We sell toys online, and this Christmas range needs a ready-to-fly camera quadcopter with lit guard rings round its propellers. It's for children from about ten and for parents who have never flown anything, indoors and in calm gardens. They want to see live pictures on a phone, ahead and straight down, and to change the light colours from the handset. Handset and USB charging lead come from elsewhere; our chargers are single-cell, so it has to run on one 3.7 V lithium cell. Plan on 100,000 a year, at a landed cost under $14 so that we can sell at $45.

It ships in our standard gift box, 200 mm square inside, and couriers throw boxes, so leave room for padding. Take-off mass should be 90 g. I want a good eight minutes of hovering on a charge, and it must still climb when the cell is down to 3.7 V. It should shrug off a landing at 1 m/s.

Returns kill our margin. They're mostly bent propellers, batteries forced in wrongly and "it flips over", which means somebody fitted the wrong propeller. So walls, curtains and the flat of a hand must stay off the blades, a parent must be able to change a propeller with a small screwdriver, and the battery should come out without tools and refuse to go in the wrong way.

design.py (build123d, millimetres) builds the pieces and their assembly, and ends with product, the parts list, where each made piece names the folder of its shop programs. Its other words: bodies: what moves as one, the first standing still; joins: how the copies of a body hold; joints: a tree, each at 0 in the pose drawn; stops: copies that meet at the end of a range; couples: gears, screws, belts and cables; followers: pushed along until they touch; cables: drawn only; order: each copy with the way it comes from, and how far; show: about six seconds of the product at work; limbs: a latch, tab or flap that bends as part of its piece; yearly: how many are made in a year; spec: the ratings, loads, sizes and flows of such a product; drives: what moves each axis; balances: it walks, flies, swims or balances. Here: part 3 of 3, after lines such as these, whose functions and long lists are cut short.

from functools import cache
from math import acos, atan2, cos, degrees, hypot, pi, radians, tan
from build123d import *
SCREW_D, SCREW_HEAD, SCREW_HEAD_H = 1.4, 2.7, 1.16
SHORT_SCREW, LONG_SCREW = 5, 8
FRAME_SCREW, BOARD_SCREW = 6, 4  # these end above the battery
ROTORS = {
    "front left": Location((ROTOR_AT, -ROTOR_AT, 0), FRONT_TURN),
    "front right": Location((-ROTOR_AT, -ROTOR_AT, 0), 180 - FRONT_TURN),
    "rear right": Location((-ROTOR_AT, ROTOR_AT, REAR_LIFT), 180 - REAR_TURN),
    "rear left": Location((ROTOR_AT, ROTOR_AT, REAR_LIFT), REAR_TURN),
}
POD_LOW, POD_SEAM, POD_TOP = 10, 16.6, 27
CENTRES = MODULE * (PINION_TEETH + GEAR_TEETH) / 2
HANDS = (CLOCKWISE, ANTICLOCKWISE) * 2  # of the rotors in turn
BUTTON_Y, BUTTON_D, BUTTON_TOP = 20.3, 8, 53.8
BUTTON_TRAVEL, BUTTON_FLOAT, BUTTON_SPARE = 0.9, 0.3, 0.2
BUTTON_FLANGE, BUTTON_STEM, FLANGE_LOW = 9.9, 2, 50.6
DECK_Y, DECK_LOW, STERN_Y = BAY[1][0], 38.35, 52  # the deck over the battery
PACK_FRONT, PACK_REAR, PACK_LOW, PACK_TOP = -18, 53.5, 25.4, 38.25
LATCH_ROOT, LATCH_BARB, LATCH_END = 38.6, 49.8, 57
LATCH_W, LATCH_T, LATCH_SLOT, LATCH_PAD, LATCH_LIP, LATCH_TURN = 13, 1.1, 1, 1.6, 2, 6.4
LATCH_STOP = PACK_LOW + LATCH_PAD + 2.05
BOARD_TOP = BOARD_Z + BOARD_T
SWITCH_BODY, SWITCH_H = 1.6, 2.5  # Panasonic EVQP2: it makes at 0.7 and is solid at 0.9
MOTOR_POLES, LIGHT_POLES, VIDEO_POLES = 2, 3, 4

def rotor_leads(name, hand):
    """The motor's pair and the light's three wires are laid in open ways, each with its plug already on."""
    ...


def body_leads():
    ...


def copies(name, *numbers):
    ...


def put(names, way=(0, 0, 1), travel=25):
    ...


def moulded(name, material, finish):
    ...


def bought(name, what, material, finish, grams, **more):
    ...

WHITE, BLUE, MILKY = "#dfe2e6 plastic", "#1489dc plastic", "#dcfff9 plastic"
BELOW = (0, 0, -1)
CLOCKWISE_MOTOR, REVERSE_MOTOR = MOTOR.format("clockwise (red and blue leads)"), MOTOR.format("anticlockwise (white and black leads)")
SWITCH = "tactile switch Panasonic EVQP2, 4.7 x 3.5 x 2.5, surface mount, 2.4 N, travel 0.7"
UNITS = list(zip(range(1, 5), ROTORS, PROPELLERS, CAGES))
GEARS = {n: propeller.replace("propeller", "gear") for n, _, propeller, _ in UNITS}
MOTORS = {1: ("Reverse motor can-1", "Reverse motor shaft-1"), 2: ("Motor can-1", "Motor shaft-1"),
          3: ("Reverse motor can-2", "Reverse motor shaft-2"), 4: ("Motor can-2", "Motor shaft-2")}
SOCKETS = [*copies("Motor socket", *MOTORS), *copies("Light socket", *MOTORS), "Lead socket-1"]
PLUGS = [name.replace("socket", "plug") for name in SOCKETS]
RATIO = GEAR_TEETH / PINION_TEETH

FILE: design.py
# With the cell at 3.7 V, 45 milliohm in the pack and 83 in each motor's leads, switch and shunt, a motor at full throttle
# draws 2.1 A and gives 1 mN m at 44,800 rpm; the mesh passes 90%. A propeller then turns at 13,700 rpm and lifts 34 g,
# which is 1.3 times its share of the weight, and 1.6 times on a full cell. It hovers near 12,200 rpm, on 21 W in all.
# The controller holds each motor to 2.8 A, so the peak is 1.3 mN m and not the stall.
MOTOR_RPM, MOTOR_RATED, MOTOR_PEAK, MESH = 44800, 0.001, 0.0013, 0.9


def hinge(name, moves, at):
    return {"name": name, "type": "hinge", "on": "frame", "moves": moves, "at": list(at.position), "axis": [0, 0, 1]}


def slide(name, moves, at, axis, travel, back=0, **more):
    return {"name": name, "type": "slide", "on": "frame", "moves": moves, "at": at, "axis": list(axis), "range": [-back, travel], **more}


def unit_joins(n, guard):
    frame = f"Rotor frame-{n}"
    pressed = [*copies("Bush", 2 * n - 1, 2 * n), MOTORS[n][0]]
    return [
        *[[part, frame, "press"] for part in pressed],
        [f"LED strip-{n}", frame, "glue"],
        [f"Pod cap-{n}", frame, "snap"],
        [f"Diffuser-{n}", frame, "snap"],
        [guard, f"Diffuser-{n}", "snap"],
        [f"Pinion-{n}", MOTORS[n][1], "press"],
        [GEARS[n], f"Rotor shaft-{n}", "press"],
    ]


def unit_steps(n, propeller, guard):
    return [
        put(f"Rotor frame-{n}"), put(f"Bush-{2 * n - 1}"), put(f"Bush-{2 * n}", BELOW), put(f"Rotor shaft-{n}", BELOW),
        put(GEARS[n]), put(f"Pod cap-{n}"), put(f"@motor {n}", BELOW, 35),
        put(f"Pod foot-{n}", BELOW), put(copies("Pod screw", 2 * n - 1, 2 * n), BELOW),
        put(f"LED strip-{n}"), put(f"Diffuser-{n}"), put(propeller), put(f"Propeller screw-{n}"), put(guard),
    ]


product = {
    "name": "Toy camera quadcopter with lit guard rings",
    "yearly": 100000,
    "balances": True,
    "pieces": dict([
        *[moulded(name, "ABS", WHITE) for name in ("Lower shell", "Upper shell", "Rear legs", "Rotor frame", "Pod cap", "Pod foot",
                                                   "Front cage", "Rear cage", "Battery tray", "Battery lid")],
        moulded("Top strip", "ABS", BLUE),
        moulded("Power button", "ABS", BLUE),
        moulded("Camera housing", "ABS", "black plastic"),
        moulded("Diffuser", "PP", MILKY),
        moulded("Clockwise propeller", "PP", BLUE),
        moulded("Anticlockwise propeller", "PP", BLUE),
        moulded("Clockwise gear", "acetal (POM)", WHITE),
        moulded("Anticlockwise gear", "acetal (POM)", BLUE),
        moulded("Pinion", "PA6", WHITE),
        ("Rotor shaft", {"folder": "rotor_shaft", "material": "stainless steel 304", "finish": "steel"}),
        ("Flight board", {"folder": "flight_board", "material": "FR4", "finish": "green"}),
        ("Heat sink", {"folder": "heat_sink", "material": "aluminium 1050-H14", "finish": "aluminium"}),
        bought("Motor can", CLOCKWISE_MOTOR, "steel, nickel plated", "dark grey steel", 3),
        bought("Motor shaft", CLOCKWISE_MOTOR, "stainless steel", "steel", 0.13),
        bought("Reverse motor can", REVERSE_MOTOR, "steel, nickel plated", "dark grey steel", 3),
        bought("Reverse motor shaft", REVERSE_MOTOR, "stainless steel", "steel", 0.13),
        bought("Bush", "flanged sintered bush 1.5 x 3 x 2, flange 4 x 0.5", "sintered bronze", "bronze", 0.1),
        bought("LED strip", "flexible LED ring 80 x 3, 46 blue and green LEDs, common plus, 3.7 V, 60 mA a colour, self-adhesive",
               "polyimide", "white plastic", 0.35, flexible=True),
        bought("Camera", "camera module 720p, 6.5 x 6.5 x 4.5, flat cable", "plastic and glass", "black plastic", 0.25),
        bought("Video module", "WiFi video module with sockets for two cameras, 14 x 14.5, 3.7 V, 0.9 W", "FR4", "green plastic", 0.9),
        bought("Cell", "lithium polymer pouch cell 102050, 3.7 V, 950 mAh, 15 C, with protection board and thermistor",
               "foil pouch, lithium polymer", "silver foil", 20),

        bought("Battery socket", "keyed battery blade socket, 2 poles at 4 mm and a thermistor pole, 15 A",
               "PA6 and phosphor bronze", "black plastic", 0.35),
        bought("Battery plug", "keyed battery blade plug, right angle, 2 poles at 4 mm, 15 A", "PA6 and brass", "black plastic", 0.4),
        *[entry for use, count, amps in (("Motor", MOTOR_POLES, 3), ("Light", LIGHT_POLES, 2.5), ("Lead", VIDEO_POLES, 2.5)) for entry in (
            bought(f"{use} socket", f"board socket Molex Pico-EZmate 78171, {count} poles, {amps} A", "PA6", "black plastic", 0.01 * (count + 1)),
            bought(f"{use} plug", f"keyed plug Molex Pico-EZmate 78172, {count} poles, {amps} A", "PA6", "white plastic", 0.01 * count))],
        bought("Sensor foam", "die-cut open-cell foam cap 4.4 x 4.4 x 2.5, self-adhesive", "foam", "black foam", 0.005),
        bought("Switch body", SWITCH, "PA6", "steel", 0.05),
        bought("Switch plunger", SWITCH, "PA6", "black plastic", 0.005),
        *[(f"{use} screw", {"bought": f"TAPPING {SCREW_D}x{SHORT_SCREW}"}) for use in ("Propeller", "Pod", "Camera", "Tail")],
        ("Shell screw", {"bought": f"TAPPING {SCREW_D}x{LONG_SCREW}"}),
        ("Frame screw", {"bought": f"TAPPING {SCREW_D}x{FRAME_SCREW}"}),
        ("Board screw", {"bought": f"TAPPING {SCREW_D}x{BOARD_SCREW}"}),
    ]),
    "bodies": {
        "frame": ["Lower shell-1"],
        **{f"{name} rotor": [f"Rotor shaft-{n}", GEARS[n], propeller, f"Propeller screw-{n}"] for n, name, propeller, _ in UNITS},
        **{f"{name} armature": [MOTORS[n][1], f"Pinion-{n}"] for n, name, _, _ in UNITS},
        "button": ["Power button-1"],
        "plunger": ["Switch plunger-1"],
        "pack": ["Battery tray-1", "Battery lid-1", "Cell-1", "Battery socket-1"],
    },
    "joins": [
        *[join for n, _, _, guard in UNITS for join in unit_joins(n, guard)],
        ["Top strip-1", "Upper shell-1", "glue"],
        ["Rear legs-1", "Lower shell-1", "snap"],
        ["Camera-1", "Camera housing-1", "glue"],
        ["Camera-2", "Lower shell-1", "glue"],
        ["Heat sink-1", "Video module-1", "glue"],  # thermal tape
        ["Sensor foam-1", "Flight board-1", "glue"],
        *[[part, "Flight board-1", "solder"] for part in ["Battery plug-1", "Switch body-1", *SOCKETS]],
        *[[plug, socket, "press"] for plug, socket in zip(PLUGS, SOCKETS)],  # they click in and pull out
        ["Battery lid-1", "Battery tray-1", "weld"],
        ["Cell-1", "Battery tray-1", "glue"],  # double-sided tape ahead of the latch
    ],
    "joints": [
        *[hinge(f"{name} rotor", f"{name} rotor", at * Pos(0, 0, POD_SEAM)) for name, at in ROTORS.items()],
        *[hinge(f"{name} motor", f"{name} armature", at * Pos(CENTRES, 0, POD_SEAM)) for name, at in ROTORS.items()],
        slide("button", "button", [0, BUTTON_Y, FLANGE_LOW], BELOW, BUTTON_TRAVEL, BUTTON_FLOAT),
        slide("switch", "plunger", [0, BUTTON_Y, BOARD_TOP + SWITCH_BODY], BELOW, BUTTON_TRAVEL),
        slide("battery", "pack", [0, STERN_Y - 10, (PACK_LOW + PACK_TOP) / 2], (0, 1, 0), 70,
              comes_out=True, after={"latch": LATCH_TURN}, holds_by=["Battery tray-1", "Lower shell-1"]),
    ],
    "limbs": [{
        "name": "latch", "of": "Battery tray-1",
        "box": [[-LATCH_W / 2 - 0.3, LATCH_ROOT + 0.4, PACK_LOW - LATCH_LIP - 0.5], [LATCH_W / 2 + 0.3, LATCH_END + 1, LATCH_STOP - 1]],
        "at": [0, LATCH_ROOT + 0.4, PACK_LOW + LATCH_T / 2], "axis": [1, 0, 0], "range": [0, LATCH_TURN],
    }],
    "stops": [{"joint": "battery", "at": 0, "between": ["Battery tray-1", "Lower shell-1"]},
              {"joint": "switch", "at": BUTTON_TRAVEL, "between": ["Switch plunger-1", "Switch body-1"]}],
    "followers": [{"joint": "switch", "between": ["Switch plunger-1", "Power button-1"], "toward": -1}],
    "couples": [{"follows": f"{name} motor", "drive": f"{name} rotor", "ratio": -RATIO, "between": [f"Pinion-{n}", GEARS[n]]}
                for n, name, _, _ in UNITS],
    "drives": [{"joint": f"{name} rotor", "by": list(MOTORS[n]), "speed": round(6 * MOTOR_RPM / RATIO),
                "rated": round(MOTOR_RATED * RATIO * MESH, 4), "peak": round(MOTOR_PEAK * RATIO * MESH, 4)}
               for n, name, _, _ in UNITS],
    # Rails: VBAT, 3.7 V, from the 14 A cell through its protection board and the 15 A blade plug J6, 12 A at the most;
    #   VSW, 3.7 V, 0.25 A, from VBAT through Q9, for the video module;
    #   3 V, 50 mA, from U5, for the controller U1, the radio U2, the gyro U3 and the barometer U4, which lie on the board.
    # Motors: from VBAT through the 3 A plugs J1 to J4, switched by Q1 to Q4 with flyback diodes D1 to D4. There are no brakes or encoders.
    #   U1 reads each one's current on a shunt, R21 to R24: it starts the motor softly, holds it to 2.8 A,
    #   and stops all four when one stays at that limit for 0.2 s. Its watchdog lets the gates fall.
    # Lights: 60 mA a ring and colour, from VBAT through J7 to J10. Q5 lights the front rings blue and the rear ones green,
    #   Q6 the reverse, and both together all four turquoise.
    # Video module: VSW, ground and a serial pair through J5; a flat cable from each camera; a wire aerial, as the radio has.
    # The button presses SW1; the controller then stops the motors, opens Q9 and sleeps.
    # The pack is charged outside the craft, through its blade socket; the USB lead and the transmitter are separate goods.
    "cables": [lead for name, hand in zip(ROTORS, HANDS) for lead in rotor_leads(name, hand)] + body_leads(),
    # A rear propeller is changed under its unclipped cage; a front one, the board and the leads with the top off (three screws).
    # A motor then unplugs, and comes out downward with its foot off.
    "order": [
        *[{"group": f"motor {n}", "steps": [put(list(MOTORS[n])), put(f"Pinion-{n}")]} for n, *_ in UNITS],
        *[{"group": f"{name} unit", "steps": unit_steps(n, propeller, guard)} for n, name, propeller, guard in UNITS],
        {"group": "nose camera", "steps": [put("Camera housing-1"), put("Camera-1", (0, 1, 0))]},
        {"group": "video", "steps": [put("Video module-1"), put("Heat sink-1", (0, -1, 0))]},
        {"group": "board", "steps": [put("Flight board-1"), put(SOCKETS),
                                     put(["Switch body-1", "Switch plunger-1"]), put("Battery plug-1", BELOW), put("Sensor foam-1")]},
        {"group": "top", "steps": [put("Upper shell-1"), put("Power button-1"), put("Top strip-1")]},
        {"group": "pack", "steps": [put("Battery tray-1"), put("Cell-1"), put("Battery socket-1"), put("Battery lid-1")]},
        put("Lower shell-1"), put("Camera-2", travel=30), put("@nose camera"), put(copies("Camera screw", 1, 2)), put("@video"),
        *[put(f"@{name} unit", travel=50) for name in ROTORS], put(copies("Frame screw", *range(1, 11))),
        put("@board"), put(copies("Board screw", 1, 2, 3, 4)), put(PLUGS),
        put("@top", travel=30), put([*copies("Shell screw", 1, 2), "Tail screw-1"], BELOW, 50),
        put("Rear legs-1", BELOW, 35), put("@pack", (0, 1, 0), 90),
    ],
    "show": [
        {"move": {"button": BUTTON_TRAVEL}, "seconds": 0.3},
        {"move": {"button": 0}, "seconds": 0.2},
        {"light": True, "seconds": 0.5},
        {"move": {f"{name} rotor": 360 * (-1) ** n for n, name, _, _ in UNITS}, "seconds": 1.5},
        {"move": {f"{name} rotor": 2520 * (-1) ** n for n, name, _, _ in UNITS}, "seconds": 3.5, "steady": True},
    ],
    "spec": {"size": [180, 180, None], "grams": 90, "volts": 3.7, "watts": 21, "run_hours": 0.14,
             "loads": [{"on": f"Pod foot-{n}", "newtons": 6, "way": [0, 0, 1]} for n in (1, 4)]},  # a landing at 1 m/s
}
